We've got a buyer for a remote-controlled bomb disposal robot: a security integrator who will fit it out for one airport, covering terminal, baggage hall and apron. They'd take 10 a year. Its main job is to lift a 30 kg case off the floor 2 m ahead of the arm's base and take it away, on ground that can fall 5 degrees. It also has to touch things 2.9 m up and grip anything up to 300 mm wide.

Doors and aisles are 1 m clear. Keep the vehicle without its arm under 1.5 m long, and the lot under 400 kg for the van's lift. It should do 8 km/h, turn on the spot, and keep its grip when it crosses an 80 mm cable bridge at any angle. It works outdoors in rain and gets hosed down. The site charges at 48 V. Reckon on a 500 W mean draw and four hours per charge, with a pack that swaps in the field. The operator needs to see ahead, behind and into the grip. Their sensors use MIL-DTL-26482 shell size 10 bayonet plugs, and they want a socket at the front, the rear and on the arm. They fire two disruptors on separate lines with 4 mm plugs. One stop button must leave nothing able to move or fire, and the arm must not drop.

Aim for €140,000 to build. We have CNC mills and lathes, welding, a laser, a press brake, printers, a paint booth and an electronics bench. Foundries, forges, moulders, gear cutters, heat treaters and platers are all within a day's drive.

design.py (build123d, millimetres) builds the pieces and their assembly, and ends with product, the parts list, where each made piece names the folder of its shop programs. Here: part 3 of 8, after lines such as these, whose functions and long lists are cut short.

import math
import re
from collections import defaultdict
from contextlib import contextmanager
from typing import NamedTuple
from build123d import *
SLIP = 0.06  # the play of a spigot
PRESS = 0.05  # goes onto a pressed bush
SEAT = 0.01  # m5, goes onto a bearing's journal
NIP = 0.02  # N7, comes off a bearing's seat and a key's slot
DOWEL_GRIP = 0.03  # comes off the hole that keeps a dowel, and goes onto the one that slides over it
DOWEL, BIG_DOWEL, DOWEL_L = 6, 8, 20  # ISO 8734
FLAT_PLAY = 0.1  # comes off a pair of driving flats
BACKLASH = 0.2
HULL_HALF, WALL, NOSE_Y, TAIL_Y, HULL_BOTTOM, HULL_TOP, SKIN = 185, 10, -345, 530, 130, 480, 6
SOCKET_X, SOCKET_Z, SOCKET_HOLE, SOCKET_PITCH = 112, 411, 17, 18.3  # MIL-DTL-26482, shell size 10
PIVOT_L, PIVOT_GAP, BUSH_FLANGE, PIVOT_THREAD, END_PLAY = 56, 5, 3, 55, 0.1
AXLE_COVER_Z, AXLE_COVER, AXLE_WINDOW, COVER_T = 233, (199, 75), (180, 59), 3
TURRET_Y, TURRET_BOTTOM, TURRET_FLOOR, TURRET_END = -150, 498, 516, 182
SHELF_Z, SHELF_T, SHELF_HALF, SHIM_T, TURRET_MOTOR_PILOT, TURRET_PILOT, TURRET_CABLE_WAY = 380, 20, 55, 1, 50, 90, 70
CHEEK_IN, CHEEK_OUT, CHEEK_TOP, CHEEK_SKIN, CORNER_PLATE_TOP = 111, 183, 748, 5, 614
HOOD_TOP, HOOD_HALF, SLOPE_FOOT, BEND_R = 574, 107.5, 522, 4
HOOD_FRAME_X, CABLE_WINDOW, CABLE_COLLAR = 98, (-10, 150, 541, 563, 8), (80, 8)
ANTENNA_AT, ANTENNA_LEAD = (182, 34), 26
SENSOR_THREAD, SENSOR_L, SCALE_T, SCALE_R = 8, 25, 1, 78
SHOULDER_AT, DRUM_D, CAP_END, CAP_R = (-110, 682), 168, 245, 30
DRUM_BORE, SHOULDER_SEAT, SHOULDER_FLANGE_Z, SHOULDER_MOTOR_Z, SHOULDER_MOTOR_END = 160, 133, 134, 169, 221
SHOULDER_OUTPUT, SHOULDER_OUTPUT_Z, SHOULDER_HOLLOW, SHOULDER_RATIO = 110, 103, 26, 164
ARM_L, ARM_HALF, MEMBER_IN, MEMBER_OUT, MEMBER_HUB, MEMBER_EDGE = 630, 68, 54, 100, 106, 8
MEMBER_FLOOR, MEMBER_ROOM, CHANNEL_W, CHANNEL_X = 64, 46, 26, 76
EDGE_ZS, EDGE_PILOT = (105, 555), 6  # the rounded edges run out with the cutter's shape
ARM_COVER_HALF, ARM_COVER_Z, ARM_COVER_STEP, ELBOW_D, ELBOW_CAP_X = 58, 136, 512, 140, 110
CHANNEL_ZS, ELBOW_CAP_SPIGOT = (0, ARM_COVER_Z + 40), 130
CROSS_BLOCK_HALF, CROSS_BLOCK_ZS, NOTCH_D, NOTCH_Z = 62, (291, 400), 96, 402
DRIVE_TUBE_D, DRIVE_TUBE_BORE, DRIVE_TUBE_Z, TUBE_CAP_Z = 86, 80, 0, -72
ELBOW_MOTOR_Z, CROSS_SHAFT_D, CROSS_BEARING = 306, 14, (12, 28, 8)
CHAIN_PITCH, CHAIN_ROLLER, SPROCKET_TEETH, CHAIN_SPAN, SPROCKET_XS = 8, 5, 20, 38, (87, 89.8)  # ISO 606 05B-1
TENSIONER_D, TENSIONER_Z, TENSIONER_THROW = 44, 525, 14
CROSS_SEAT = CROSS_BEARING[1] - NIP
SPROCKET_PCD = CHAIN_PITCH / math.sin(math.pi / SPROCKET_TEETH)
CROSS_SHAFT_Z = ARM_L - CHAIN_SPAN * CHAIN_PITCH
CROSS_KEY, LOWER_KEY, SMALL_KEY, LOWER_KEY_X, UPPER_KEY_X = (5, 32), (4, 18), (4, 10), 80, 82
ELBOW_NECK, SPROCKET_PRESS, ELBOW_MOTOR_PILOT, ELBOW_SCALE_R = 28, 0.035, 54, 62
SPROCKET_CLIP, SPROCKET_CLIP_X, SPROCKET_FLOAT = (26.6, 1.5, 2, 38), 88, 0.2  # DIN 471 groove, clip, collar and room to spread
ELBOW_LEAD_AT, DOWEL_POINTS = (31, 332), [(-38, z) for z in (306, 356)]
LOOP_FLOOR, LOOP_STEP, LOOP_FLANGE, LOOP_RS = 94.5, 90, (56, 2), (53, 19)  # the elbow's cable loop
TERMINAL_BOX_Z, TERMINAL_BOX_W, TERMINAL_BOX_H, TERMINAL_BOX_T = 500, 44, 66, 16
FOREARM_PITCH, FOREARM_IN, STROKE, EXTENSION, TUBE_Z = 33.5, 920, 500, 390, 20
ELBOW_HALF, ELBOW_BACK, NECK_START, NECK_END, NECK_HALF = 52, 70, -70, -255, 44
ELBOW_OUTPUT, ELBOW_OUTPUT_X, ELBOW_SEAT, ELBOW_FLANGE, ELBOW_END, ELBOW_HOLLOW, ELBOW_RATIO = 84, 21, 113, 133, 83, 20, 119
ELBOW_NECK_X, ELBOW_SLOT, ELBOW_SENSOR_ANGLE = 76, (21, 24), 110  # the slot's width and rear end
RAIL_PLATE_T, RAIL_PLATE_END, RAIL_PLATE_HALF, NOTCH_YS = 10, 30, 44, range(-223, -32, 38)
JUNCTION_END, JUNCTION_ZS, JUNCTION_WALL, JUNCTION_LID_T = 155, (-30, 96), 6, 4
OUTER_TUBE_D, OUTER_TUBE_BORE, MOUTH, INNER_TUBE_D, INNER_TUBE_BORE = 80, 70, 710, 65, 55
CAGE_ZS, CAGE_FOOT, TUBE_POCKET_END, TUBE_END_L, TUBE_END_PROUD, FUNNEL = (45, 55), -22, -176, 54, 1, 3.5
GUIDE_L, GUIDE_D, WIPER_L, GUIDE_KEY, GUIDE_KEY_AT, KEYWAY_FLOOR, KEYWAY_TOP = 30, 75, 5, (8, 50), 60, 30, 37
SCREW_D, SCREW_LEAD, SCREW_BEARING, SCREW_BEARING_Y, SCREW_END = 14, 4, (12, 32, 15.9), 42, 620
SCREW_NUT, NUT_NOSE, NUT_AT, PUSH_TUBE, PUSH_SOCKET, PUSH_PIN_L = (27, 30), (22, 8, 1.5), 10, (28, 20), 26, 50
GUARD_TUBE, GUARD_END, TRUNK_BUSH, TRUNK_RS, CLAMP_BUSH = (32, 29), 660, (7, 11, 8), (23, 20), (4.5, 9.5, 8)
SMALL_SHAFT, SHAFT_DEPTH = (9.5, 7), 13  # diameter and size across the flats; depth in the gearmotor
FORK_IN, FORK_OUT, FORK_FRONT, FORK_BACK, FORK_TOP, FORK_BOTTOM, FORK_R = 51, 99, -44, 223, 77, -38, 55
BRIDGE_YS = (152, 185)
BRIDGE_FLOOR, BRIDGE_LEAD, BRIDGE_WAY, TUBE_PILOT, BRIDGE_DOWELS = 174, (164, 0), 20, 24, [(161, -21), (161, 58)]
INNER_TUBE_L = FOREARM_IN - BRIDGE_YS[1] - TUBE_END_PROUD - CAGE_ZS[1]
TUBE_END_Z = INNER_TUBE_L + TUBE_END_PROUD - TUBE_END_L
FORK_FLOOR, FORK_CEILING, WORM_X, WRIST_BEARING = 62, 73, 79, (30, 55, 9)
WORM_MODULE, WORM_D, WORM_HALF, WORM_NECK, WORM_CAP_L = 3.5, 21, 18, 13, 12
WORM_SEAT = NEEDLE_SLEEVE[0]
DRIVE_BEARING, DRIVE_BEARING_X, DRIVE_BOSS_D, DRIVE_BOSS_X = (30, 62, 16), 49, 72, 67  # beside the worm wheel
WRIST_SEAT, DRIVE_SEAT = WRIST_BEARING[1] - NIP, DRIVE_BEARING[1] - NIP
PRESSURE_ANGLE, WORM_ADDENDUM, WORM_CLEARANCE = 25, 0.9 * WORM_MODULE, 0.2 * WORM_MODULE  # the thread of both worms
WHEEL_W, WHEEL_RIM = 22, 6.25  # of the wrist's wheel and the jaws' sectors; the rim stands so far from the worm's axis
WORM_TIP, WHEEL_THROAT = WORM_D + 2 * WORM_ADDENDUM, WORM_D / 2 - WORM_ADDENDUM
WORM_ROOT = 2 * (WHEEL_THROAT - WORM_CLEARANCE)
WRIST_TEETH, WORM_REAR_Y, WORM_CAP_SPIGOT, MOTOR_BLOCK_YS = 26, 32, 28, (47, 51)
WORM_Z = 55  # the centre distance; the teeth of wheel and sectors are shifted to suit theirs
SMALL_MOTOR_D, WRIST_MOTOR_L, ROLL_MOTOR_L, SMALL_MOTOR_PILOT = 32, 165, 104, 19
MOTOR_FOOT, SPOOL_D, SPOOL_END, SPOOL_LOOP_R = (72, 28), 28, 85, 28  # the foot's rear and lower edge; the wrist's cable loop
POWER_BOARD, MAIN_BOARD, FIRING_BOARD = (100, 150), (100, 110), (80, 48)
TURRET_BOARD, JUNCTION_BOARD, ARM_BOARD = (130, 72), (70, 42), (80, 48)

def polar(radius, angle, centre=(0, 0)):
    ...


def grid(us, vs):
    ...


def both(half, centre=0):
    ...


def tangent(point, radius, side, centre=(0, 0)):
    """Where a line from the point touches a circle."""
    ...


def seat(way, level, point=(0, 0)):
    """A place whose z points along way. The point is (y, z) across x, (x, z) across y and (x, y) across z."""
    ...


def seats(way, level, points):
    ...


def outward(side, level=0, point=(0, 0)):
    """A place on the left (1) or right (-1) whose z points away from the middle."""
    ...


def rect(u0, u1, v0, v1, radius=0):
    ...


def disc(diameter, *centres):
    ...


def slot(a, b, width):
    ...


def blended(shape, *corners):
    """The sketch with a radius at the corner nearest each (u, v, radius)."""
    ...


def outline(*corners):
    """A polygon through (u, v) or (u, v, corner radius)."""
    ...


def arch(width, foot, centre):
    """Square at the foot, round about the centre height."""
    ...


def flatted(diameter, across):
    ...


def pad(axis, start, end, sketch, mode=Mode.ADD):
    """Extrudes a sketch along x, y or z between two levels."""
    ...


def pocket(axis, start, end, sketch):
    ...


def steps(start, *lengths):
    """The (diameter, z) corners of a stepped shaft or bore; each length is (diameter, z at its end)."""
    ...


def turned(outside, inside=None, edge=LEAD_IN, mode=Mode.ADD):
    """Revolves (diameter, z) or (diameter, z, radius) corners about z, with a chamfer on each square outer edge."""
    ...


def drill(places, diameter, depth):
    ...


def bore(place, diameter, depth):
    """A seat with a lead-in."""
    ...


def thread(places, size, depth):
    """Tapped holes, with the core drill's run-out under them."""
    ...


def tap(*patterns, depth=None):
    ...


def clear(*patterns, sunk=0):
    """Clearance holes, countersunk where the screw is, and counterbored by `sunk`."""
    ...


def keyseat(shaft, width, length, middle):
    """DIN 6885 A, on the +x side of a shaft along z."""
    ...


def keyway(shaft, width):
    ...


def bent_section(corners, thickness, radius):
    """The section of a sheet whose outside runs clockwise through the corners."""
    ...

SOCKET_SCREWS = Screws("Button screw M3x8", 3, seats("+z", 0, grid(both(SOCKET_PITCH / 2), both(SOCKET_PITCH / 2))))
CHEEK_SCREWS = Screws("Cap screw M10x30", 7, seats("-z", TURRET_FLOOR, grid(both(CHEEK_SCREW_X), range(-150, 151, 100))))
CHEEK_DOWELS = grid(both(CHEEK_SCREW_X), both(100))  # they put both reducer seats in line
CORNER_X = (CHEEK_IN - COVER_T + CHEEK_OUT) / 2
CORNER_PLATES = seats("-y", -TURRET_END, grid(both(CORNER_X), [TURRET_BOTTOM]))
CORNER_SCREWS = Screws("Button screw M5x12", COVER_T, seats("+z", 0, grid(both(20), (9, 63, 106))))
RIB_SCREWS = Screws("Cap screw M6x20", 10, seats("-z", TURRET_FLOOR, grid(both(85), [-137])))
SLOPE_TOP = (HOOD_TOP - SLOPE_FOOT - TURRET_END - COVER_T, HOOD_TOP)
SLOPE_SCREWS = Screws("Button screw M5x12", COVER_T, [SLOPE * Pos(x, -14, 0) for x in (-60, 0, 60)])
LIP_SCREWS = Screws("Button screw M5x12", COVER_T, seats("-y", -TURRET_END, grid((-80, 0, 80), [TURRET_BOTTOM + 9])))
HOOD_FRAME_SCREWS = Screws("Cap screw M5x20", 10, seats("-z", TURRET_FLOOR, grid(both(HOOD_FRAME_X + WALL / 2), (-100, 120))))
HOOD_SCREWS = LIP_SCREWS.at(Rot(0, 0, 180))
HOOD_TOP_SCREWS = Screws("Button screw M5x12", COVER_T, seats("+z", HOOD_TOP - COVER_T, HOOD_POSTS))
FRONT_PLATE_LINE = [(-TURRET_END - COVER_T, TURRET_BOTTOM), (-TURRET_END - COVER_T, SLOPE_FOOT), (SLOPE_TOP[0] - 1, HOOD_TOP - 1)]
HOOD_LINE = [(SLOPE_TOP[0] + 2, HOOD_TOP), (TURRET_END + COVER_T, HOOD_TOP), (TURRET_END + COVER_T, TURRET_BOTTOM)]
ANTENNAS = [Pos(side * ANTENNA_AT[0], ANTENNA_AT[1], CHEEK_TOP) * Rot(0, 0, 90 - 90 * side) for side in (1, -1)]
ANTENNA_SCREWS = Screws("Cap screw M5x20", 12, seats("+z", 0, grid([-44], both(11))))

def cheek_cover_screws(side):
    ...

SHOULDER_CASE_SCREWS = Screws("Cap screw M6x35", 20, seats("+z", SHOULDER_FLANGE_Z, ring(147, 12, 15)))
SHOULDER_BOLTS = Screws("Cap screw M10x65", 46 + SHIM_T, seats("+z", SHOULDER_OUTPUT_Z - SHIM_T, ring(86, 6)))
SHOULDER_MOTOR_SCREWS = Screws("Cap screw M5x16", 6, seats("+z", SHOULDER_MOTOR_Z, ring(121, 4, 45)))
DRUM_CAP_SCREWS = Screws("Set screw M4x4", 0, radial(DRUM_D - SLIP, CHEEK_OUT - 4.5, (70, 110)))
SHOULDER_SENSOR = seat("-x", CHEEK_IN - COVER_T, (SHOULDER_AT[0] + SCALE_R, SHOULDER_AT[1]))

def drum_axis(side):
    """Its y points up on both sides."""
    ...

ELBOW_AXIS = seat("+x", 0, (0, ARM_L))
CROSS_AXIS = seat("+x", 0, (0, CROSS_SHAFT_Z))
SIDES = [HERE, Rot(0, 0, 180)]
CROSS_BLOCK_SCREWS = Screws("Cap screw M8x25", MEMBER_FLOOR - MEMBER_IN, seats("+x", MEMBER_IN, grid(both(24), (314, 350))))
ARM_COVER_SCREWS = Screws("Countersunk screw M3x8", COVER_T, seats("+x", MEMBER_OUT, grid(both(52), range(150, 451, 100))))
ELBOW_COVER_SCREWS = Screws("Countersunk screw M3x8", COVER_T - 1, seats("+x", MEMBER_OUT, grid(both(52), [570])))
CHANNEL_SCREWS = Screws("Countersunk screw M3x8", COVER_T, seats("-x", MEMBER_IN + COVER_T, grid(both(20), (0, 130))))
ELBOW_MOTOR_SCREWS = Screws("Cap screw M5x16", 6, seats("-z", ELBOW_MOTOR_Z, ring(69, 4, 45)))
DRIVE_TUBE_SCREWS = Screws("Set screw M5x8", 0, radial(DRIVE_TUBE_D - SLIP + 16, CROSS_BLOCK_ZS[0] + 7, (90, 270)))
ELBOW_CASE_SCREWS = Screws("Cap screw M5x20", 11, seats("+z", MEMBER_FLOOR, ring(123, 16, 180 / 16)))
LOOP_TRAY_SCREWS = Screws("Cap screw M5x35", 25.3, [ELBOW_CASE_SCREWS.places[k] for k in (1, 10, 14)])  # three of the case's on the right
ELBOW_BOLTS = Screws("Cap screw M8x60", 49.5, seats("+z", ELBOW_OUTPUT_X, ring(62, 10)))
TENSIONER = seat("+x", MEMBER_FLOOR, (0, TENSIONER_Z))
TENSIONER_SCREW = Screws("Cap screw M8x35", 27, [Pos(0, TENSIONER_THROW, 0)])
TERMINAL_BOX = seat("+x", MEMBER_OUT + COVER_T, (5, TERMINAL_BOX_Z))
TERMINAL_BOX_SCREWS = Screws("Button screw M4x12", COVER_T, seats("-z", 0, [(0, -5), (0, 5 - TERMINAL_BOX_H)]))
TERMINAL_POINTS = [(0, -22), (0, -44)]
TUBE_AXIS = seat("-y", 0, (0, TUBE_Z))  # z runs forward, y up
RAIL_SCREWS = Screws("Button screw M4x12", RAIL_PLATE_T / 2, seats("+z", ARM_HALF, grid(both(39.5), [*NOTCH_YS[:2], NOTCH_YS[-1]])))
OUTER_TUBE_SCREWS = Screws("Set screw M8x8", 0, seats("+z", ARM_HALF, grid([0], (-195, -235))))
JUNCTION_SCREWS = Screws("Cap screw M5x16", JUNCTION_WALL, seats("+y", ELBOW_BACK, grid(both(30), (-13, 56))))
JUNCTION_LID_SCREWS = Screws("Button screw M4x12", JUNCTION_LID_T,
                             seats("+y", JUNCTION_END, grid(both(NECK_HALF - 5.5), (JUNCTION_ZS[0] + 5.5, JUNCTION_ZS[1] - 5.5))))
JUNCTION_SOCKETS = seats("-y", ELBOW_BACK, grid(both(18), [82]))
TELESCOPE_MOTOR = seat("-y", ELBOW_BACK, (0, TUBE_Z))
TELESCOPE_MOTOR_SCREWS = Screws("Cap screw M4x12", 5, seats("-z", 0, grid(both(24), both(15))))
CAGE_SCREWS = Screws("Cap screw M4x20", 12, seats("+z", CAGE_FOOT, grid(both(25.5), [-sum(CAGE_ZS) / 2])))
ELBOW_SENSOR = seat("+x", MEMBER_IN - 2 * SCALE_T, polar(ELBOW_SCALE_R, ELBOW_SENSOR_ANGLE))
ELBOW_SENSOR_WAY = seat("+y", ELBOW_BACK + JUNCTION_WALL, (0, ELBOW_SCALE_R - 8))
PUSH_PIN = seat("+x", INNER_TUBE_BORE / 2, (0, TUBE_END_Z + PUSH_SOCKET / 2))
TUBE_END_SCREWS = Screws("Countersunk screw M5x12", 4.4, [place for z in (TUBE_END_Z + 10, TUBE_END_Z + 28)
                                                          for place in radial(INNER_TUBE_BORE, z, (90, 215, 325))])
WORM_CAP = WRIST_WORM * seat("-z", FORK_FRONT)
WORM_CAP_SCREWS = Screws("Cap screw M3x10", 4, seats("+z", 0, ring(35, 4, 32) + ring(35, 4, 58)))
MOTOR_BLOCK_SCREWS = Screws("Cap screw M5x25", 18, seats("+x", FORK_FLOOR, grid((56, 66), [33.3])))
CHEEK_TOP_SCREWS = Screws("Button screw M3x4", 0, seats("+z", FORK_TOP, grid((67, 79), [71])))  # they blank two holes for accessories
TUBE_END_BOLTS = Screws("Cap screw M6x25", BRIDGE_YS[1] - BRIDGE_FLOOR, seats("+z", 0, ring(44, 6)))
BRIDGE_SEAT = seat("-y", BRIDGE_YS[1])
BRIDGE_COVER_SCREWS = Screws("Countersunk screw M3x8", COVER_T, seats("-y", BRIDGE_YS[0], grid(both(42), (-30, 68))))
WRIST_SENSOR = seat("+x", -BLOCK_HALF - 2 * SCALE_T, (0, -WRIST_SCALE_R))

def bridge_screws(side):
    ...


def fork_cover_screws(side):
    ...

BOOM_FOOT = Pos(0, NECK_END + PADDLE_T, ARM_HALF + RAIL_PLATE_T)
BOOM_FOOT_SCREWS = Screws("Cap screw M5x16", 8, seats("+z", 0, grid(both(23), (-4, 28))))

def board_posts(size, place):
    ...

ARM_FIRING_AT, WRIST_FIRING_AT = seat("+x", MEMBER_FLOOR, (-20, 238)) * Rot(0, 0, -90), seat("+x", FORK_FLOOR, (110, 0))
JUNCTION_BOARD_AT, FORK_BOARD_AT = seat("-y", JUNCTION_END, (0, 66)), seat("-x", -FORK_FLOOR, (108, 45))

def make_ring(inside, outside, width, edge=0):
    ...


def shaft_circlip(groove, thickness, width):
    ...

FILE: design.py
def cheek_outline(bottom):
    back, (y, z) = TURRET_END + COVER_T, SHOULDER_AT
    body = outline((-TURRET_END, bottom), (back, bottom), (back, 668, 20), (62, CHEEK_TOP, 20), (y, CHEEK_TOP), (-TURRET_END, z))
    return blended(body + disc(DRUM_D, SHOULDER_AT), (-TURRET_END, z - 43, 12), (y + 52, CHEEK_TOP, 12))


def turret_cheek(side):
    y, z = SHOULDER_AT
    axis, skin = drum_axis(side), side * (CHEEK_OUT - CHEEK_SKIN)
    room = outline((-162, 540, 11), (167, 540, 11), (167, 656, 11), (54, 730, 11), (-16, 730, 11), (-16, 630), (-58, 590), (-162, 590, 11))
    cable_way = slot((y + 82, z), (0, z), 22)
    with BuildPart() as part:
        pad("x", side * CHEEK_IN, side * CHEEK_OUT, cheek_outline(TURRET_BOTTOM))
        pocket("x", side * CHEEK_IN, skin, rect(*both(2 * TURRET_END), TURRET_BOTTOM, TURRET_FLOOR))
        pocket("x", side * CHEEK_IN, skin, room + cable_way)
        bore(axis * Pos(0, 0, CHEEK_OUT), DRUM_BORE, CHEEK_OUT - SHOULDER_FLANGE_Z)
        bore(axis * Pos(0, 0, SHOULDER_FLANGE_Z), SHOULDER_SEAT, SHOULDER_FLANGE_Z - CHEEK_IN)
        drill([seat("-y", -TURRET_END, (side * CORNER_X, 565))], 20, 30)  # service port
        drill([ANTENNAS[side < 0] * Pos(-ANTENNA_LEAD, 0, 0)], 13, 25)
        drill(seats("-z", TURRET_FLOOR, CHEEK_DOWELS), BIG_DOWEL + DOWEL_GRIP, 12)
        tap(CORNER_SCREWS.at(*CORNER_PLATES), cheek_cover_screws(side), ANTENNA_SCREWS.at(*ANTENNAS))
        tap(CHEEK_SCREWS, SHOULDER_CASE_SCREWS.at(axis), depth=28)
        thread([axis * place * Pos(0, 0, 1) for place in DRUM_CAP_SCREWS.places], 4, 8)
    return part.part


def make_left_turret_cheek():
    return turret_cheek(1)


def make_right_turret_cheek():
    return turret_cheek(-1)

def cheek_cover(side):
    faces = side * (CHEEK_IN - COVER_T), side * CHEEK_IN
    with BuildPart() as part:
        pad("x", *faces, cheek_outline(TURRET_FLOOR) - disc(SHOULDER_SEAT + 1, SHOULDER_AT))
        pocket("x", *faces, rect(*CABLE_WINDOW))
        if side > 0:
            drill([SHOULDER_SENSOR], SENSOR_THREAD, COVER_T)
        clear(cheek_cover_screws(side))
    return part.part


def make_left_cheek_cover():
    return cheek_cover(1)


def make_right_cheek_cover():
    return cheek_cover(-1)


def make_corner_plate():
    with BuildPart() as part:
        pad("z", 0, COVER_T, rect(*both(CHEEK_OUT - CORNER_X), 0, CORNER_PLATE_TOP - TURRET_BOTTOM, 2))
        clear(CORNER_SCREWS)
    return part.part


def rib_section():
    under = HOOD_TOP - COVER_T
    ridge = SLOPE_TOP[0] + COVER_T * (math.sqrt(2) - 1)
    return [(ridge - 20, TURRET_FLOOR), (ridge + 10, TURRET_FLOOR), (ridge + 10, under), (ridge, under), (ridge - 20, under - 20)]


def make_turret_rib():
    with BuildPart() as part:
        pad("x", *both(HOOD_FRAME_X - 0.2), outline(*rib_section()))
        tap(RIB_SCREWS, SLOPE_SCREWS)
    return part.part


def make_hood_frame():
    """Lies against a cheek's cover, and is the land on which the side edges of hood and front plate are bedded."""
    ridge, foot = rib_section()[3], SLOPE_FOOT - COVER_T * (math.sqrt(2) - 1)
    section = outline((-TURRET_END, TURRET_FLOOR), (TURRET_END, TURRET_FLOOR), (TURRET_END, ridge[1], BEND_R), ridge,
                      (-TURRET_END, foot, BEND_R))
    with BuildPart() as part:
        pad("x", HOOD_FRAME_X, HOOD_FRAME_X + WALL, section - rect(*CABLE_WINDOW))
        tap(HOOD_FRAME_SCREWS)
    return part.part


def make_turret_front_plate():
    with BuildPart() as part:
        pad("x", *both(HOOD_HALF), bent_section(FRONT_PLATE_LINE, COVER_T, BEND_R))
        clear(LIP_SCREWS, SLOPE_SCREWS)
    return part.part


def make_turret_hood():
    with BuildPart() as part:
        pad("x", *both(HOOD_HALF), bent_section(HOOD_LINE, COVER_T, BEND_R))
        clear(HOOD_SCREWS, HOOD_TOP_SCREWS)
    return part.part


def make_antenna():
    coils = [corner for k in range(6) for corner in ((30, 20 + 8 * k), (38, 23 + 8 * k), (38, 25 + 8 * k))]
    with BuildPart() as part:
        pad("z", 0, ANTENNA_SCREWS.grip, rect(-52, 0, *both(19)) + disc(38))
        turned([(30, ANTENNA_SCREWS.grip), *coils, (30, 68), (17, 72), (17, 112), (13, 116), (13, 165), (9, 170), (7, 320)], edge=0)
        clear(ANTENNA_SCREWS)
    return part.part


# ======== Shoulder

def make_shoulder_reducer_case():
    start = SHOULDER_OUTPUT_Z + 6
    with BuildPart() as part:
        turned(steps(start, (SHOULDER_SEAT - SLIP, SHOULDER_FLANGE_Z), (DRUM_BORE - 1, SHOULDER_FLANGE_Z + SHOULDER_CASE_SCREWS.grip),
                     (132, SHOULDER_MOTOR_Z)),
               steps(start, (SHOULDER_OUTPUT, SHOULDER_MOTOR_Z)))
        clear(SHOULDER_CASE_SCREWS)
        tap(SHOULDER_MOTOR_SCREWS)
    return part.part


def make_shoulder_reducer_output():
    end = SHOULDER_MOTOR_Z - 3
    with BuildPart() as part:
        turned(steps(SHOULDER_OUTPUT_Z, (SHOULDER_OUTPUT - SLIP, end)),
               steps(SHOULDER_OUTPUT_Z, (46, end - 24), (54.1, end - 14), (46, end)))
        clear(SHOULDER_BOLTS, sunk=20)
    return part.part


def make_shoulder_shim():
    """Its thickness is chosen at assembly, so that the arm's bolts don't draw the two reducers together."""
    with BuildPart() as part:
        pad("z", SHOULDER_OUTPUT_Z - SHIM_T, SHOULDER_OUTPUT_Z, disc(SHOULDER_OUTPUT - 0.5) - disc(46))
        clear(SHOULDER_BOLTS)
    return part.part


def make_shoulder_reducer_input():
    start, end = SHOULDER_OUTPUT_Z + 3, SHOULDER_MOTOR_Z - 3
    with BuildPart() as part:
        turned(steps(start, (46 - SLIP, end - 24), (54, end - 14), (46 - SLIP, end)), steps(start, (SHOULDER_HOLLOW, end)))  # with its bearing
        pocket("z", end - 12, end, flatted(36, 32))
    return part.part


def make_shoulder_motor_stator():
    start, flange = SHOULDER_MOTOR_Z, SHOULDER_MOTOR_Z + SHOULDER_MOTOR_SCREWS.grip
    with BuildPart() as part:
        turned(steps(start - 2, (SHOULDER_OUTPUT - SLIP, start), (131, flange)) + [(108, flange), (108, SHOULDER_MOTOR_END, 8)],
               steps(start - 2, (36.1, start + 4), (81, start + 34), (36.1, SHOULDER_MOTOR_END)), edge=0)
        clear(SHOULDER_MOTOR_SCREWS)
    return part.part


def make_shoulder_motor_rotor():
    start = SHOULDER_MOTOR_Z - 3
    with BuildPart() as part:
        turned(steps(start, (36, start + 8), (80, start + 36), (36, SHOULDER_MOTOR_END - 10)), edge=0)
        pad("z", start - 11, start, flatted(36 - NIP, 32 - NIP))
        pocket("z", start - 11, SHOULDER_MOTOR_END, disc(SHOULDER_HOLLOW))
    return part.part


def make_shoulder_cable_sleeve():
    """Keeps the cables off the fast hollow shaft."""
    start, end = SHOULDER_OUTPUT_Z + 2, SHOULDER_MOTOR_END - 2
    with BuildPart() as part:
        turned(steps(start, (SHOULDER_HOLLOW - 1.5, end - 7), (36.1 + PRESS, end)), steps(start, (21, end)))
    return part.part


def make_drum_cap():
    start, inside, crown = CHEEK_OUT - 8, DRUM_BORE - 6, CAP_END - 4
    with BuildPart() as part:
        turned(steps(start, (DRUM_BORE - SLIP, CHEEK_OUT)) + [(DRUM_D, CHEEK_OUT), (DRUM_D, CAP_END, CAP_R)],
               [(inside, start), (inside, crown, CAP_R - 6), (0, crown), (0, CAP_END)])
    return part.part


# ======== Lower arm

def rounded_edge(side):
    """What a corner-rounding cutter takes from one outer edge of a side member."""
    pilot, (start, end) = EDGE_PILOT / 2, EDGE_ZS
    section = rect(0, pilot + MEMBER_EDGE, -MEMBER_EDGE, 1) - disc(2 * MEMBER_EDGE, (pilot + MEMBER_EDGE, -MEMBER_EDGE))
    with BuildPart() as cutter:
        revolve(Plane.XZ * section.face(), Axis.Z)
        add(cutter.part.moved(Pos(0, end - start, 0)))
        pad("y", 0, end - start, section + section.mirror(Plane.YZ))
    return seat("+x", MEMBER_OUT, (side * (ARM_HALF + pilot), start)) * cutter.part


def channel_cover_outline(play=0):
    return rect(*both(27 - play), CHANNEL_ZS[0] - 20 + play, CHANNEL_ZS[1] + 20 - play, 11)


def make_side_member():
    shape = rect(*both(ARM_HALF), 0, ARM_L) + disc(DRUM_D) + disc(ELBOW_D, (0, ARM_L))
    with BuildPart() as part:
        pad("x", MEMBER_IN, MEMBER_OUT, blended(shape, *[(y, z, 30) for y, z in grid(both(ARM_HALF), (49, ARM_L - 17))]))
        for side in (1, -1):
            add(rounded_edge(side), mode=Mode.SUBTRACT)
        pad("x", MEMBER_OUT, MEMBER_HUB, disc(DRUM_D))
        bore(seat("+x", MEMBER_HUB), SHOULDER_OUTPUT, MEMBER_HUB - SHOULDER_OUTPUT_Z + SHIM_T)
        pocket("x", MEMBER_FLOOR, MEMBER_OUT, rect(*both(MEMBER_ROOM), ARM_COVER_Z + 8, ARM_L, 12) + disc(ELBOW_FLANGE + 1, (0, ARM_L)))
        bore(ELBOW_AXIS * Pos(0, 0, MEMBER_FLOOR), ELBOW_SEAT, MEMBER_FLOOR - MEMBER_IN)
        bore(CROSS_AXIS * Pos(0, 0, MEMBER_FLOOR), CROSS_SEAT, CROSS_BEARING[2])
        pocket("x", MEMBER_IN, MEMBER_FLOOR, disc(24, (0, CROSS_SHAFT_Z)))
        pocket("x", MEMBER_IN, MEMBER_FLOOR, disc(13, ELBOW_LEAD_AT))
        pocket("x", MEMBER_IN, MEMBER_FLOOR, disc(DOWEL + DOWEL_GRIP, *DOWEL_POINTS))
        pocket("x", MEMBER_IN, MEMBER_IN + COVER_T, channel_cover_outline())
        pocket("x", MEMBER_IN, CHANNEL_X, slot(*grid([0], CHANNEL_ZS), CHANNEL_W + 2))
        pocket("x", CHANNEL_X, MEMBER_HUB, disc(CHANNEL_W - 1))
        tap(SHOULDER_BOLTS.at(seat("+x", 0)), ELBOW_CASE_SCREWS.at(ELBOW_AXIS), ARM_COVER_SCREWS, ELBOW_COVER_SCREWS, CHANNEL_SCREWS)
        thread(board_posts(FIRING_BOARD, ARM_FIRING_AT), 3, 6)
        tap(TENSIONER_SCREW.at(TENSIONER), depth=MEMBER_FLOOR - MEMBER_IN)
        clear(CROSS_BLOCK_SCREWS)
    return part.part


def make_channel_cover():
    with BuildPart() as part:
        pad("x", MEMBER_IN, MEMBER_IN + COVER_T, channel_cover_outline(0.4))
        clear(CHANNEL_SCREWS)
    return part.part


def arm_cover(terminals):
    """It stands proud up to its step, and again under the elbow cap."""
    face, boss = MEMBER_OUT + COVER_T, disc(ELBOW_D, (0, ARM_L))
    shape = blended(rect(*both(ARM_COVER_HALF), ARM_COVER_Z, ARM_L, 10) + boss, *[(y, ARM_L - 39, 12) for y in both(ARM_COVER_HALF)])
    with BuildPart() as part:
        pad("x", MEMBER_OUT, face, shape - disc(ELBOW_CAP_SPIGOT, (0, ARM_L)))
        pocket("x", MEMBER_OUT + ELBOW_COVER_SCREWS.grip, face, rect(*both(ELBOW_D), ARM_COVER_STEP, ARM_L) - boss)
        clear(ARM_COVER_SCREWS, ELBOW_COVER_SCREWS)
        if terminals:
            drill([TERMINAL_BOX * Pos(0, -TERMINAL_BOX_H / 2, 0)], 24, COVER_T)
            clear(TERMINAL_BOX_SCREWS.at(TERMINAL_BOX))
    return part.part


def make_left_arm_cover():
    return arm_cover(True)


def make_right_arm_cover():
    return arm_cover(False)


def make_elbow_cap():
    with BuildPart() as part:
        turned(steps(MEMBER_OUT + 0.5, (ELBOW_CAP_SPIGOT - 0.3, MEMBER_OUT + COVER_T), (ELBOW_D, ELBOW_CAP_X)),
               steps(MEMBER_OUT + 0.5, (ELBOW_CAP_SPIGOT - 6, ELBOW_CAP_X - 2), (0, ELBOW_CAP_X)))
    return part.part


def make_terminal_box():
    half = TERMINAL_BOX_W / 2
    with BuildPart() as part:
        pad("z", 0, TERMINAL_BOX_T, outline((-half, 0, 3), (-half, -TERMINAL_BOX_H, 14), (half, -TERMINAL_BOX_H, 14), (half, 0, 3)))
        pocket("z", 0, TERMINAL_BOX_T - 4, rect(*both(half - 6), 10 - TERMINAL_BOX_H, -10, 7))
        drill(seats("+z", TERMINAL_BOX_T, TERMINAL_POINTS), 8, 4)
        tap(TERMINAL_BOX_SCREWS)
    return part.part


def make_terminal(height):
    with BuildPart() as part:
        turned(steps(-5, (8, 0)) + [(13, 0), (11, height)], edge=0)
        pocket("z", 0, height, disc(4))
    return part.part


def make_cross_block():
    bottom, top = CROSS_BLOCK_ZS
    with BuildPart() as part:
        pad("y", *both(CROSS_BLOCK_HALF), rect(*both(MEMBER_IN), bottom, top) - disc(NOTCH_D, (0, NOTCH_Z)))
        bore(seat("-z", bottom), DRIVE_TUBE_D, ELBOW_MOTOR_Z - bottom)
        drill([seat("-z", ELBOW_MOTOR_Z)], ELBOW_MOTOR_PILOT, 5)
        pocket("z", ELBOW_MOTOR_Z, CROSS_SHAFT_Z + 23, rect(*both(20), -24, 38, 7))
        drill([side * CROSS_AXIS * Pos(0, 0, MEMBER_IN) for side in SIDES], 20, MEMBER_IN)
        drill([seat("+x", MEMBER_IN, ELBOW_LEAD_AT)], 13, MEMBER_IN - 10)
        drill([side * place for side in SIDES for place in seats("+x", MEMBER_IN, DOWEL_POINTS)], DOWEL - DOWEL_GRIP, 12)
        tap(CROSS_BLOCK_SCREWS.at(*SIDES), ELBOW_MOTOR_SCREWS)
        thread([place * Pos(0, 0, 12) for place in DRIVE_TUBE_SCREWS.places], 5, 22)
    return part.part


def make_drive_tube():
    with BuildPart() as part:
        turned(steps(DRIVE_TUBE_Z, (DRIVE_TUBE_D - SLIP, ELBOW_MOTOR_Z)), steps(DRIVE_TUBE_Z, (DRIVE_TUBE_BORE, ELBOW_MOTOR_Z)), edge=0)
    return part.part


def make_drive_tube_cap():
    top = DRIVE_TUBE_Z + 14
    with BuildPart() as part:
        turned([(DRIVE_TUBE_D, TUBE_CAP_Z, 10), (DRIVE_TUBE_D, DRIVE_TUBE_Z)] + steps(DRIVE_TUBE_Z, (DRIVE_TUBE_BORE - 0.2, top)),
               [(0, TUBE_CAP_Z), (0, TUBE_CAP_Z + 6), (74, TUBE_CAP_Z + 6, 4), (74, top)])
    return part.part


def make_elbow_gearmotor():
    flange = ELBOW_MOTOR_Z - ELBOW_MOTOR_SCREWS.grip
    with BuildPart() as part:
        turned(steps(40, (58, flange), (DRIVE_TUBE_BORE - 1, ELBOW_MOTOR_Z), (ELBOW_MOTOR_PILOT - SLIP, ELBOW_MOTOR_Z + 4)))
        pad("z", ELBOW_MOTOR_Z, CROSS_SHAFT_Z + 21, rect(*both(19), *both(21), 7))
        pocket("x", *both(20), disc(24.1, (0, CROSS_SHAFT_Z)))
        clear(ELBOW_MOTOR_SCREWS)
    return part.part


def make_elbow_gearmotor_output():
    with BuildPart() as part:
        pad("z", *both(19), disc(24) - disc(CROSS_SHAFT_D + 0.04) - keyway(CROSS_SHAFT_D, CROSS_KEY[0]))
    return part.part


def make_cross_shaft():
    shoulder, end = MEMBER_FLOOR - CROSS_BEARING[2], SPROCKET_XS[1] + 1.2
    with BuildPart() as part:
        turned(steps(-end, (CROSS_BEARING[0] + SEAT, -shoulder), (CROSS_SHAFT_D, shoulder), (CROSS_BEARING[0] + SEAT, end)), edge=0.3)
        keyseat(CROSS_SHAFT_D, *CROSS_KEY, 0)
        for middle in both(LOWER_KEY_X):
            keyseat(CROSS_BEARING[0], *LOWER_KEY, middle)
    return part.part


def sprocket(shaft, hub, start, press=0, clipped=False):
    """The tooth gaps are roller seats with straight flanks."""
    seat_r, pitch_r = CHAIN_ROLLER / 2 + 0.05, SPROCKET_PCD / 2
    flanks = [polar(seat_r, side * 120, (pitch_r, 0)) for side in (1, -1)]
    gap = disc(2 * seat_r, (pitch_r, 0)) + outline(*flanks, polar(6, -30, flanks[1]), polar(6, 30, flanks[0]))
    with BuildPart() as part:
        turned(steps(start, (hub, SPROCKET_XS[0]), (54, SPROCKET_XS[1])), edge=0)
        for k in range(SPROCKET_TEETH):
            pocket("z", *SPROCKET_XS, gap.rotate(Axis.Z, 360 * k / SPROCKET_TEETH))
        bore(seat("-z", start), shaft - press, SPROCKET_XS[1])
        if clipped:
            pocket("z", SPROCKET_CLIP_X - SPROCKET_FLOAT, SPROCKET_XS[1], disc(SPROCKET_CLIP[3]))
        pocket("z", start, SPROCKET_XS[1], keyway(shaft, SMALL_KEY[0]))
    return part.part


def make_lower_sprocket():
    return sprocket(CROSS_BEARING[0], 26, MEMBER_FLOOR + 2, press=SPROCKET_PRESS)


def make_upper_sprocket():
    """It slides onto its key behind a circlip, so the reducer's bearings take no press force, and it comes off for the bolts under it."""
    return sprocket(ELBOW_NECK, 40, ELBOW_NECK_X, clipped=True)


def make_sprocket_circlip():
    return shaft_circlip(*SPROCKET_CLIP[:2], 3.2)


def make_elbow_chain():
    span, plate, cheek = CHAIN_SPAN * CHAIN_PITCH, 7, 1.6
    inner, outer = SPROCKET_XS[0] - 0.1, SPROCKET_XS[1] + 0.1
    turn = [polar(SPROCKET_PCD / 2, 360 * k / SPROCKET_TEETH) for k in range(1, SPROCKET_TEETH // 2)]
    rollers = grid(both(SPROCKET_PCD / 2), range(0, span + 1, CHAIN_PITCH)) + [(u, span + v) for u, v in turn] + [(u, -v) for u, v in turn]
    plates = slot((0, 0), (0, span), SPROCKET_PCD + plate) - slot((0, 0), (0, span), SPROCKET_PCD - plate)  # as one band
    with BuildPart() as part:
        pad("z", inner - cheek, inner, plates)
        pad("z", inner, outer, disc(CHAIN_ROLLER, *rollers))
        pad("z", outer, outer + cheek, plates)
    return part.part


def make_chain_tensioner():
    """An eccentric inside the loop: turned about its screw, it pushes one strand out as the chain wears."""
    with BuildPart() as part:
        turned(steps(0, (TENSIONER_D, TENSIONER_SCREW.grip)))
        clear(TENSIONER_SCREW)
    return part.part


def make_elbow_reducer_case():
    with BuildPart() as part:
        turned(steps(MEMBER_IN, (ELBOW_SEAT - SLIP, MEMBER_FLOOR), (ELBOW_FLANGE, ELBOW_END)), steps(MEMBER_IN, (ELBOW_OUTPUT, ELBOW_END)))
        clear(ELBOW_CASE_SCREWS, sunk=9)
    return part.part


def make_elbow_reducer_output():
    with BuildPart() as part:
        turned(steps(ELBOW_OUTPUT_X, (ELBOW_OUTPUT - SLIP, ELBOW_END - 1)),
               steps(ELBOW_OUTPUT_X, (36, ELBOW_NECK_X - 1), (42, ELBOW_END - 1)))
        clear(ELBOW_BOLTS, sunk=12)
    return part.part


def make_elbow_reducer_input():
    groove, clip, collar, _ = SPROCKET_CLIP
    start, flank = ELBOW_OUTPUT_X + 4, SPROCKET_CLIP_X + clip + END_PLAY
    with BuildPart() as part:
        turned(steps(start, (36 - SLIP, ELBOW_NECK_X), (ELBOW_NECK - SLIP / 2, flank + collar)), steps(start, (ELBOW_HOLLOW, flank + collar)))
        pocket("z", SPROCKET_CLIP_X, flank, disc(2 * ELBOW_NECK) - disc(groove))
        keyseat(ELBOW_NECK, *SMALL_KEY, UPPER_KEY_X)
    return part.part


def make_elbow_cable_sleeve():
    """Turns with the forearm, and so does the trunk in it; the inner end of the loop is tied on its flange."""
    start, (flange, thickness) = ELBOW_OUTPUT_X - 9, LOOP_FLANGE
    with BuildPart() as part:
        turned(steps(start, (ELBOW_HOLLOW - 1 + PRESS, LOOP_FLOOR - thickness), (flange, LOOP_FLOOR)),
               [(16, start), (13, start + 1.5), (13, LOOP_FLOOR - 2), (17, LOOP_FLOOR)], edge=0.3)
    return part.part


def make_loop_tray():
    """The floor of the elbow's cable loop, over the right chain and sprocket. Its y points down the arm, and the trunk enters by the step."""
    chain, rim = SPROCKET_PCD / 2 + 5, ELBOW_D / 2
    with BuildPart() as part:
        pad("z", ELBOW_END, LOOP_FLOOR, disc(ELBOW_FLANGE - 1) - disc(LOOP_FLANGE[0] + 1))
        pocket("z", ELBOW_END, LOOP_FLOOR - LOOP_FLANGE[1], disc(2 * chain) + outline((chain, 0), (chain + 9, rim), (-chain, rim), (-chain, 0)))
        pocket("z", LOOP_STEP, LOOP_FLOOR, rect(-ELBOW_D, -chain - 2.5, -12, ELBOW_D, 9))
        for x, y, z in (place.position for place in LOOP_TRAY_SCREWS.places):  # the heads lie below the floor
            pocket("z", z + LOOP_TRAY_SCREWS.grip, LOOP_FLOOR, slot((x, y), (2 * x, 2 * y), 11))
        clear(LOOP_TRAY_SCREWS)
    return part.part


# ======== Forearm

def neck_section(y, half, bottom, radius):
    return Plane.XZ.offset(-y) * outline((-half, ARM_HALF), (-half, bottom, radius), (half, bottom, radius), (half, ARM_HALF)).face()


def make_elbow_housing():
    chin, heel = (NECK_START, -58), (ELBOW_BACK, JUNCTION_ZS[0])
    hub = disc(2 * ARM_HALF) + outline((NECK_START, ARM_HALF), chin, tangent(chin, ARM_HALF, 1), tangent(heel, ARM_HALF, -1), heel,
                                       (ELBOW_BACK, ARM_HALF))
    with BuildPart() as part:
        pad("x", *both(ELBOW_HALF), hub)
        loft([neck_section(NECK_START, ELBOW_HALF, chin[1], 0.5), neck_section(NECK_END, NECK_HALF, TUBE_Z - NECK_HALF, NECK_HALF - 1)],
             ruled=True)
        pocket("z", CAGE_FOOT, ARM_HALF, rect(*both(OUTER_TUBE_D / 2 + 0.5), TUBE_POCKET_END, -CAGE_ZS[0], 10.5))
        pocket("z", CAGE_FOOT, ARM_HALF, slot((0, NECK_START), (0, ELBOW_SLOT[1] - ELBOW_SLOT[0] / 2), ELBOW_SLOT[0]))
        bore(seat("-y", NECK_END, (0, TUBE_Z)), OUTER_TUBE_D + 0.1, TUBE_POCKET_END + 11 - NECK_END)
        bore(seat("+y", ELBOW_BACK, (0, TUBE_Z)), SCREW_BEARING[1], ELBOW_BACK - SCREW_BEARING_Y)
        drill([seat("+y", ELBOW_BACK, (0, TUBE_Z))], 24, 58)
        drill([seat("+y", ELBOW_BACK, (0, -11))], 20, 58)  # cable way
        for side in (1, -1):
            bore(outward(side, ELBOW_HALF), ELBOW_OUTPUT, ELBOW_HALF - ELBOW_OUTPUT_X)
            tap(ELBOW_BOLTS.at(outward(side)))
        drill([outward(-1, ELBOW_OUTPUT_X)], ELBOW_HOLLOW - 1, ELBOW_OUTPUT_X)
        drill([ELBOW_SENSOR], SENSOR_THREAD, 45)
        drill([ELBOW_SENSOR_WAY], 9, 58)
        tap(RAIL_SCREWS, CAGE_SCREWS, OUTER_TUBE_SCREWS, JUNCTION_SCREWS, TELESCOPE_MOTOR_SCREWS.at(TELESCOPE_MOTOR))
    return part.part


def make_accessory_rail():
    top = ARM_HALF + RAIL_PLATE_T
    with BuildPart() as part:
        pad("z", ARM_HALF, top, rect(*both(RAIL_PLATE_HALF), NECK_END, RAIL_PLATE_END, 2))
        pocket("z", ARM_HALF + COVER_T, top, rect(*both(ELBOW_HALF), -15, ELBOW_BACK))  # room for the plugs
        for x, y in grid(both(RAIL_PLATE_HALF), NOTCH_YS):
            pocket("z", top - RAIL_PLATE_T / 2, top, rect(*both(12, x), *both(10, y), 4.5))
        clear(RAIL_SCREWS)
        tap(BOOM_FOOT_SCREWS.at(BOOM_FOOT), depth=RAIL_PLATE_T)
    return part.part


def junction_outline():
    return rect(*both(NECK_HALF), *JUNCTION_ZS, 4)


def make_junction_box():
    wall = 5
    with BuildPart() as part:
        pad("y", ELBOW_BACK, JUNCTION_END, junction_outline())
        pocket("y", ELBOW_BACK + JUNCTION_WALL, JUNCTION_END,
               rect(*both(NECK_HALF - wall), JUNCTION_ZS[0] + wall, JUNCTION_ZS[1] - wall, 12))
        pocket("y", ELBOW_BACK, JUNCTION_END, rect(*both(31), *both(23, TUBE_Z), 6) + rect(*both(12), -22, TUBE_Z, 6))
        drill(JUNCTION_SOCKETS, SOCKET_HOLE, JUNCTION_WALL)
        drill([ELBOW_SENSOR_WAY], 11, JUNCTION_WALL)
        tap(SOCKET_SCREWS.at(*JUNCTION_SOCKETS), JUNCTION_LID_SCREWS)
        clear(JUNCTION_SCREWS)
    return part.part


def make_junction_lid():
    with BuildPart() as part:
        pad("y", JUNCTION_END, JUNCTION_END + JUNCTION_LID_T, junction_outline())
        clear(JUNCTION_LID_SCREWS)
        thread(board_posts(JUNCTION_BOARD, JUNCTION_BOARD_AT), 3, JUNCTION_LID_T)
    return part.part


def make_telescope_gearmotor():
    with BuildPart() as part:
        turned(steps(-80, (42, -1), (SCREW_BEARING[1] - SLIP, 3)))
        pad("z", -TELESCOPE_MOTOR_SCREWS.grip, 0, rect(*both(30), *both(22), 6))
        pocket("z", -20, 3, disc(14.1))
        clear(TELESCOPE_MOTOR_SCREWS)
    return part.part


def make_small_output():
    """The hollow output shaft of a small gearmotor."""
    with BuildPart() as part:
        pad("z", -20, 2, disc(14))
        pocket("z", -SHAFT_DEPTH, 2, flatted(*(size + 0.04 for size in SMALL_SHAFT)))
    return part.part


def drive_flats(start, end):
    for side in (1, -1):
        pocket("z", start, end, rect(side * (SMALL_SHAFT[1] - FLAT_PLAY) / 2, side * SMALL_SHAFT[0], *both(SMALL_SHAFT[0])))


def make_lead_screw():
    with BuildPart() as part:
        turned(steps(-ELBOW_BACK - SHAFT_DEPTH, (SMALL_SHAFT[0], 4 - ELBOW_BACK),
                     (SCREW_BEARING[0], 1 - SCREW_BEARING_Y - SCREW_BEARING[2]),
                     (SCREW_BEARING[0] + SEAT, -SCREW_BEARING_Y), (16, 10 - SCREW_BEARING_Y), (SCREW_D, SCREW_END)))
        drive_flats(-ELBOW_BACK - SHAFT_DEPTH, 3 - ELBOW_BACK)
    return part.part


def make_lead_screw_nut():
    end = SCREW_NUT[1] + NUT_NOSE[1]
    with BuildPart() as part:
        turned(steps(0, SCREW_NUT, (NUT_NOSE[0], end)), steps(0, (SCREW_D + 0.1, end)))
    return part.part


def make_bearing_spacer():
    length = ELBOW_BACK - 3 - SCREW_BEARING_Y - SCREW_BEARING[2]
    with BuildPart() as part:
        turned(steps(0, (SCREW_BEARING[1] - 0.2, length)), steps(0, (27, length)), edge=0.3)
    return part.part


def make_outer_tube():
    """It reaches back to the cage plate, so the guide rings never leave it. The keyway lies inside, behind the wiper."""
    with BuildPart() as part:
        pad("z", CAGE_ZS[1], MOUTH, disc(OUTER_TUBE_D) - disc(OUTER_TUBE_BORE) - rect(0, KEYWAY_TOP, *both(GUIDE_KEY[0] / 2)))
        bore(Pos(0, 0, MOUTH), GUIDE_D, GUIDE_L + WIPER_L)
    return part.part


def guide_key_outline(play):
    width, length = GUIDE_KEY
    return slot(*grid([0], both((length - width) / 2, GUIDE_KEY_AT)), width - play)

def make_guide_key():
    with BuildPart() as part:
        pad("x", KEYWAY_FLOOR, KEYWAY_TOP - 0.3, guide_key_outline(FLAT_PLAY))
    return part.part


def make_front_guide_bush():
    """Of a PTFE-filled bearing grade."""
    with BuildPart() as part:
        turned(steps(0, (GUIDE_D - 0.1, GUIDE_L)), steps(0, (INNER_TUBE_D + 0.2, GUIDE_L)))
    return part.part


def make_rear_guide_ring():
    with BuildPart() as part:
        turned(steps(0, (OUTER_TUBE_BORE - 0.3, GUIDE_L)), steps(0, (INNER_TUBE_D + 0.1, GUIDE_L)))
    return part.part


def make_inner_tube():
    """Plain and round wherever it passes the wiper. Its rear end is a funnel for the coiled trunk."""
    with BuildPart() as part:
        turned(steps(0, (INNER_TUBE_D, INNER_TUBE_L)),
               [(INNER_TUBE_BORE + 2 * FUNNEL, 0), (INNER_TUBE_BORE, FUNNEL), (INNER_TUBE_BORE, INNER_TUBE_L)], edge=0)
        pocket("x", KEYWAY_FLOOR, INNER_TUBE_D, guide_key_outline(0))
        clear(TUBE_END_SCREWS, sunk=0.6)
    return part.part


def make_push_tube():
    """Screwed on the ball nut's nose, and pinned in the tube end."""
    start = NUT_AT + SCREW_NUT[1]
    with BuildPart() as part:
        pad("z", start, TUBE_END_Z + PUSH_SOCKET, disc(PUSH_TUBE[0]) - disc(PUSH_TUBE[1]))
        drill([seat("-z", start)], NUT_NOSE[0], NUT_NOSE[1] + 4)
        drill([seat("-z", start)], NUT_NOSE[0] - NUT_NOSE[2], NUT_NOSE[1] + 7)
        drill([PUSH_PIN], BIG_DOWEL + DOWEL_GRIP, INNER_TUBE_BORE)
    return part.part


def make_guard_tube():
    """Keeps the coiled trunk off the turning screw."""
    with BuildPart() as part:
        pad("z", CAGE_ZS[0], GUARD_END, disc(GUARD_TUBE[0]) - disc(GUARD_TUBE[1]))
    return part.part


def make_cage_plate():
    """Carries the guard tube and the trunk's rear grip, and stops the inner tube as it draws in."""
    foot = CAGE_FOOT - TUBE_Z
    with BuildPart() as part:
        pad("z", *CAGE_ZS, arch(42, foot, 0) + rect(*both(30), foot, foot + CAGE_SCREWS.grip))
        pocket("z", *CAGE_ZS, disc(GUARD_TUBE[0] + 0.2) + disc(TRUNK_BUSH[1], (0, -TRUNK_RS[0])))
        clear(CAGE_SCREWS.within(TUBE_AXIS))
    return part.part


def make_strain_relief_bush(cable, hole, length):
    """It opens to go round the cable."""
    return make_ring(cable, hole + 2 * PRESS, length)  # its barbs as a plain press fit


def make_tube_end():
    face = TUBE_END_Z + TUBE_END_L
    with BuildPart() as part:
        turned(steps(TUBE_END_Z, (INNER_TUBE_BORE - 0.2, face), (TUBE_PILOT - SLIP, face + 4)),
               steps(TUBE_END_Z, (PUSH_TUBE[0] + 0.2, TUBE_END_Z + PUSH_SOCKET + 0.5), (0, face + 4)))
        drill([Pos(0, -TRUNK_RS[1], face)], *TRUNK_BUSH[1:])
        drill([Pos(0, -TRUNK_RS[1], face)], TRUNK_BUSH[0] + 2, TUBE_END_L)
        drill([PUSH_PIN], BIG_DOWEL - DOWEL_GRIP, INNER_TUBE_BORE)
        tap(TUBE_END_SCREWS, TUBE_END_BOLTS.at(Pos(0, 0, face)))
    return part.part


# ======== Wrist

def worm_thread():
    """One right-hand start; the groove passes +x at z = 0."""
    lead, slope = math.pi * WORM_MODULE, math.tan(math.radians(PRESSURE_ANGLE))
    root, over = WORM_ROOT / 2, WORM_TIP / 2 + 0.5
    half = [lead / 4 + BACKLASH / 2 + (radius - WORM_D / 2) * slope for radius in (root, over)]
    section = Plane.XZ * outline((root, -half[0]), (over, -half[1]), (over, half[1]), (root, half[0])).face()
    groove = Solid.sweep(section, Edge.make_helix(lead, lead, WORM_D / 2), is_frenet=True)
    for k in range(-3, 3):
        add(groove.moved(Pos(0, 0, k * lead)), mode=Mode.SUBTRACT)


def wheel_flank(teeth, centres, z, side):
    """The line that one flank of the worm rolls out in the plane z of its wheel, as (radius, angle) from its foot to beyond the rim."""
    pitch, flare, points = WORM_MODULE * teeth / 2, math.tan(math.radians(PRESSURE_ANGLE)), []
    deepest = centres - math.sqrt((WORM_TIP / 2) ** 2 - z ** 2)
    foot, top = deepest + WORM_CLEARANCE, centres - WHEEL_RIM + 0.5
    for k in range(5):
        radius, angles = foot + (top - foot) * k / 4, []
        for step in range(-50, 51):  # a point of the wheel on its way through the thread
            turn = math.acos(deepest / radius) * step / 50
            height = centres - radius * math.cos(turn)  # from the worm's axis toward the wheel's
            half = math.pi * WORM_MODULE / 4 - (math.hypot(height, z) - WORM_D / 2) * flare
            along = side * half + WORM_MODULE / 2 * math.atan2(z, height)
            angles.append(math.degrees(turn - (radius * math.sin(turn) - along) / pitch))
        points.append((radius, max(angles) if side > 0 else min(angles)))
    return points


def wheel_gap(teeth, centres):
    """One tooth gap of a throated wheel, on +x, with a round root."""
    sections = []
    for angle in range(-60, 61, 15):  # closer toward the faces
        z = (WHEEL_W / 2 + 0.2) * math.sin(math.radians(angle)) / math.sin(math.radians(60))
        flanks = [wheel_flank(teeth, centres, z, side) for side in (-1, 1)]
        middle = sum(flank[0][1] for flank in flanks) / 2
        root = (*polar(centres - math.sqrt((WORM_TIP / 2 + WORM_CLEARANCE) ** 2 - z ** 2), middle), z)
        low, high = ([(*polar(*point), z) for point in flank] for flank in flanks)
        sections.append(Wire([Edge.make_three_point_arc(low[0], root, high[0]), Edge.make_spline(high, parameters=[0, 1, 2, 3, 4]),
                              Edge.make_line(high[-1], low[-1]), Edge.make_spline(low[::-1], parameters=[0, 1, 2, 3, 4])]))
    return Solid.make_loft(sections)


def worm_wheel_blank(centres):
    """Its rim is hollowed to wrap the worm."""
    turned(steps(-WHEEL_W / 2, (2 * (centres - WHEEL_RIM), WHEEL_W / 2)), edge=0)
    Torus(centres, WHEEL_THROAT, mode=Mode.SUBTRACT)


def gap_angles(teeth, start=0, end=360):
    return [angle for k in range(teeth) if start < (angle := 360 * (k + 0.5) / teeth) < end]


def worm_wheel_teeth(teeth, centres, angles):
    gap = wheel_gap(teeth, centres)
    add([gap.rotate(Axis.Z, angle) for angle in angles], mode=Mode.SUBTRACT)


def make_fork_bridge():
    with BuildPart() as part:
        pad("y", *BRIDGE_YS, rect(*both(FORK_IN), FORK_BOTTOM, FORK_TOP))
        pocket("y", BRIDGE_YS[0], BRIDGE_FLOOR, disc(58))
        bore(seat("+y", BRIDGE_YS[1]), TUBE_PILOT, BRIDGE_YS[1] - BRIDGE_FLOOR)
        drill([outward(side, FORK_IN, BRIDGE_LEAD) for side in (1, -1)], BRIDGE_WAY - 1, 30)
        drill([outward(side, FORK_IN, point) for side in (1, -1) for point in BRIDGE_DOWELS], DOWEL - DOWEL_GRIP, 12)
        drill([seat("+y", BRIDGE_YS[1], (0, -TRUNK_RS[1]))], TRUNK_BUSH[0] + 2, BRIDGE_YS[1] - BRIDGE_FLOOR)
        clear(TUBE_END_BOLTS.at(BRIDGE_SEAT))
        tap(bridge_screws(1), bridge_screws(-1), BRIDGE_COVER_SCREWS)
    return part.part


def make_bridge_cover():
    with BuildPart() as part:
        pad("y", BRIDGE_YS[0] - COVER_T, BRIDGE_YS[0], rect(*both(FORK_IN - 0.4), FORK_BOTTOM, FORK_TOP))
        clear(BRIDGE_COVER_SCREWS)
    return part.part


def fork_outline():
    waist = (100, FORK_BOTTOM)
    body = outline((FORK_FRONT, 0), (FORK_FRONT, FORK_TOP), (FORK_BACK - 8, FORK_TOP), (FORK_BACK, FORK_TOP - 8),
                   (FORK_BACK, FORK_BOTTOM + 12), (FORK_BACK - 12, FORK_BOTTOM), (*waist, 40), tangent(waist, FORK_R, -1))
    return blended(body + disc(2 * FORK_R), (FORK_FRONT, 33, 6))


def fork_cheek(side):
    floor, face = side * FORK_FLOOR, side * FORK_OUT
    room = rect(58, FORK_BACK - 11, FORK_BOTTOM + 10, FORK_CEILING, 6.5)
    with BuildPart() as part:
        pad("x", side * FORK_IN, face, fork_outline())
        pocket("x", floor, face, disc(2 * FORK_R - 11) + room)
        drill([outward(side, FORK_FLOOR, BRIDGE_LEAD)], BRIDGE_WAY, FORK_FLOOR - FORK_IN)
        drill([outward(side, FORK_FLOOR, point) for point in BRIDGE_DOWELS], DOWEL + DOWEL_GRIP, FORK_FLOOR - FORK_IN)
        clear(bridge_screws(side), sunk=6)
        tap(fork_cover_screws(side))
        if side > 0:
            pocket("x", floor, face, rect(-26, WORM_REAR_Y, 20, FORK_TOP - 6,
                                          6.5) + slot(*grid((0, WORM_REAR_Y - 5.5), [FORK_TOP - 12.5]), 13))
            front, back = MOTOR_BLOCK_YS[0] - 1, MOTOR_BLOCK_YS[1] + WRIST_MOTOR_L + 1
            pocket("x", floor, face, rect(front, back, WORM_Z - SMALL_MOTOR_D / 2 - 2, FORK_CEILING, 4.5)
                   + rect(front, MOTOR_FOOT[0], MOTOR_FOOT[1] - 2, FORK_CEILING, 4.5))
            pad("x", floor, DRIVE_BOSS_X, disc(DRIVE_BOSS_D))
            bore(outward(-side, -FORK_IN), DRIVE_SEAT, DRIVE_BEARING_X + DRIVE_BEARING[2] - FORK_IN)
            drill([outward(side, DRIVE_BOSS_X)], DRIVE_BEARING[1] - 6, 3)
            bore(WORM_CAP, WORM_CAP_SPIGOT, 30)
            drill([WORM_CAP], WORM_SEAT, MOTOR_BLOCK_YS[0] - FORK_FRONT)
            tap(WORM_CAP_SCREWS.at(WORM_CAP), CHEEK_TOP_SCREWS)
            tap(MOTOR_BLOCK_SCREWS, depth=FORK_FLOOR - FORK_IN)  # through the floor; the screws' thread lock seals them
            thread(board_posts(FIRING_BOARD, WRIST_FIRING_AT), 3, 6)
        else:
            pocket("x", floor, face, rect(0, 80, FORK_BOTTOM + 10, 18))
            bore(outward(-side, -FORK_IN), WRIST_SEAT, WRIST_BEARING[2])
            drill([outward(side, FORK_FLOOR)], WRIST_BEARING[1] - 5, 3)
            drill([WRIST_SENSOR], SENSOR_THREAD, 15)
            thread(board_posts(ARM_BOARD, FORK_BOARD_AT), 3, 6)
    return part.part


def make_drive_cheek():
    return fork_cheek(1)


def make_cable_cheek():
    return fork_cheek(-1)
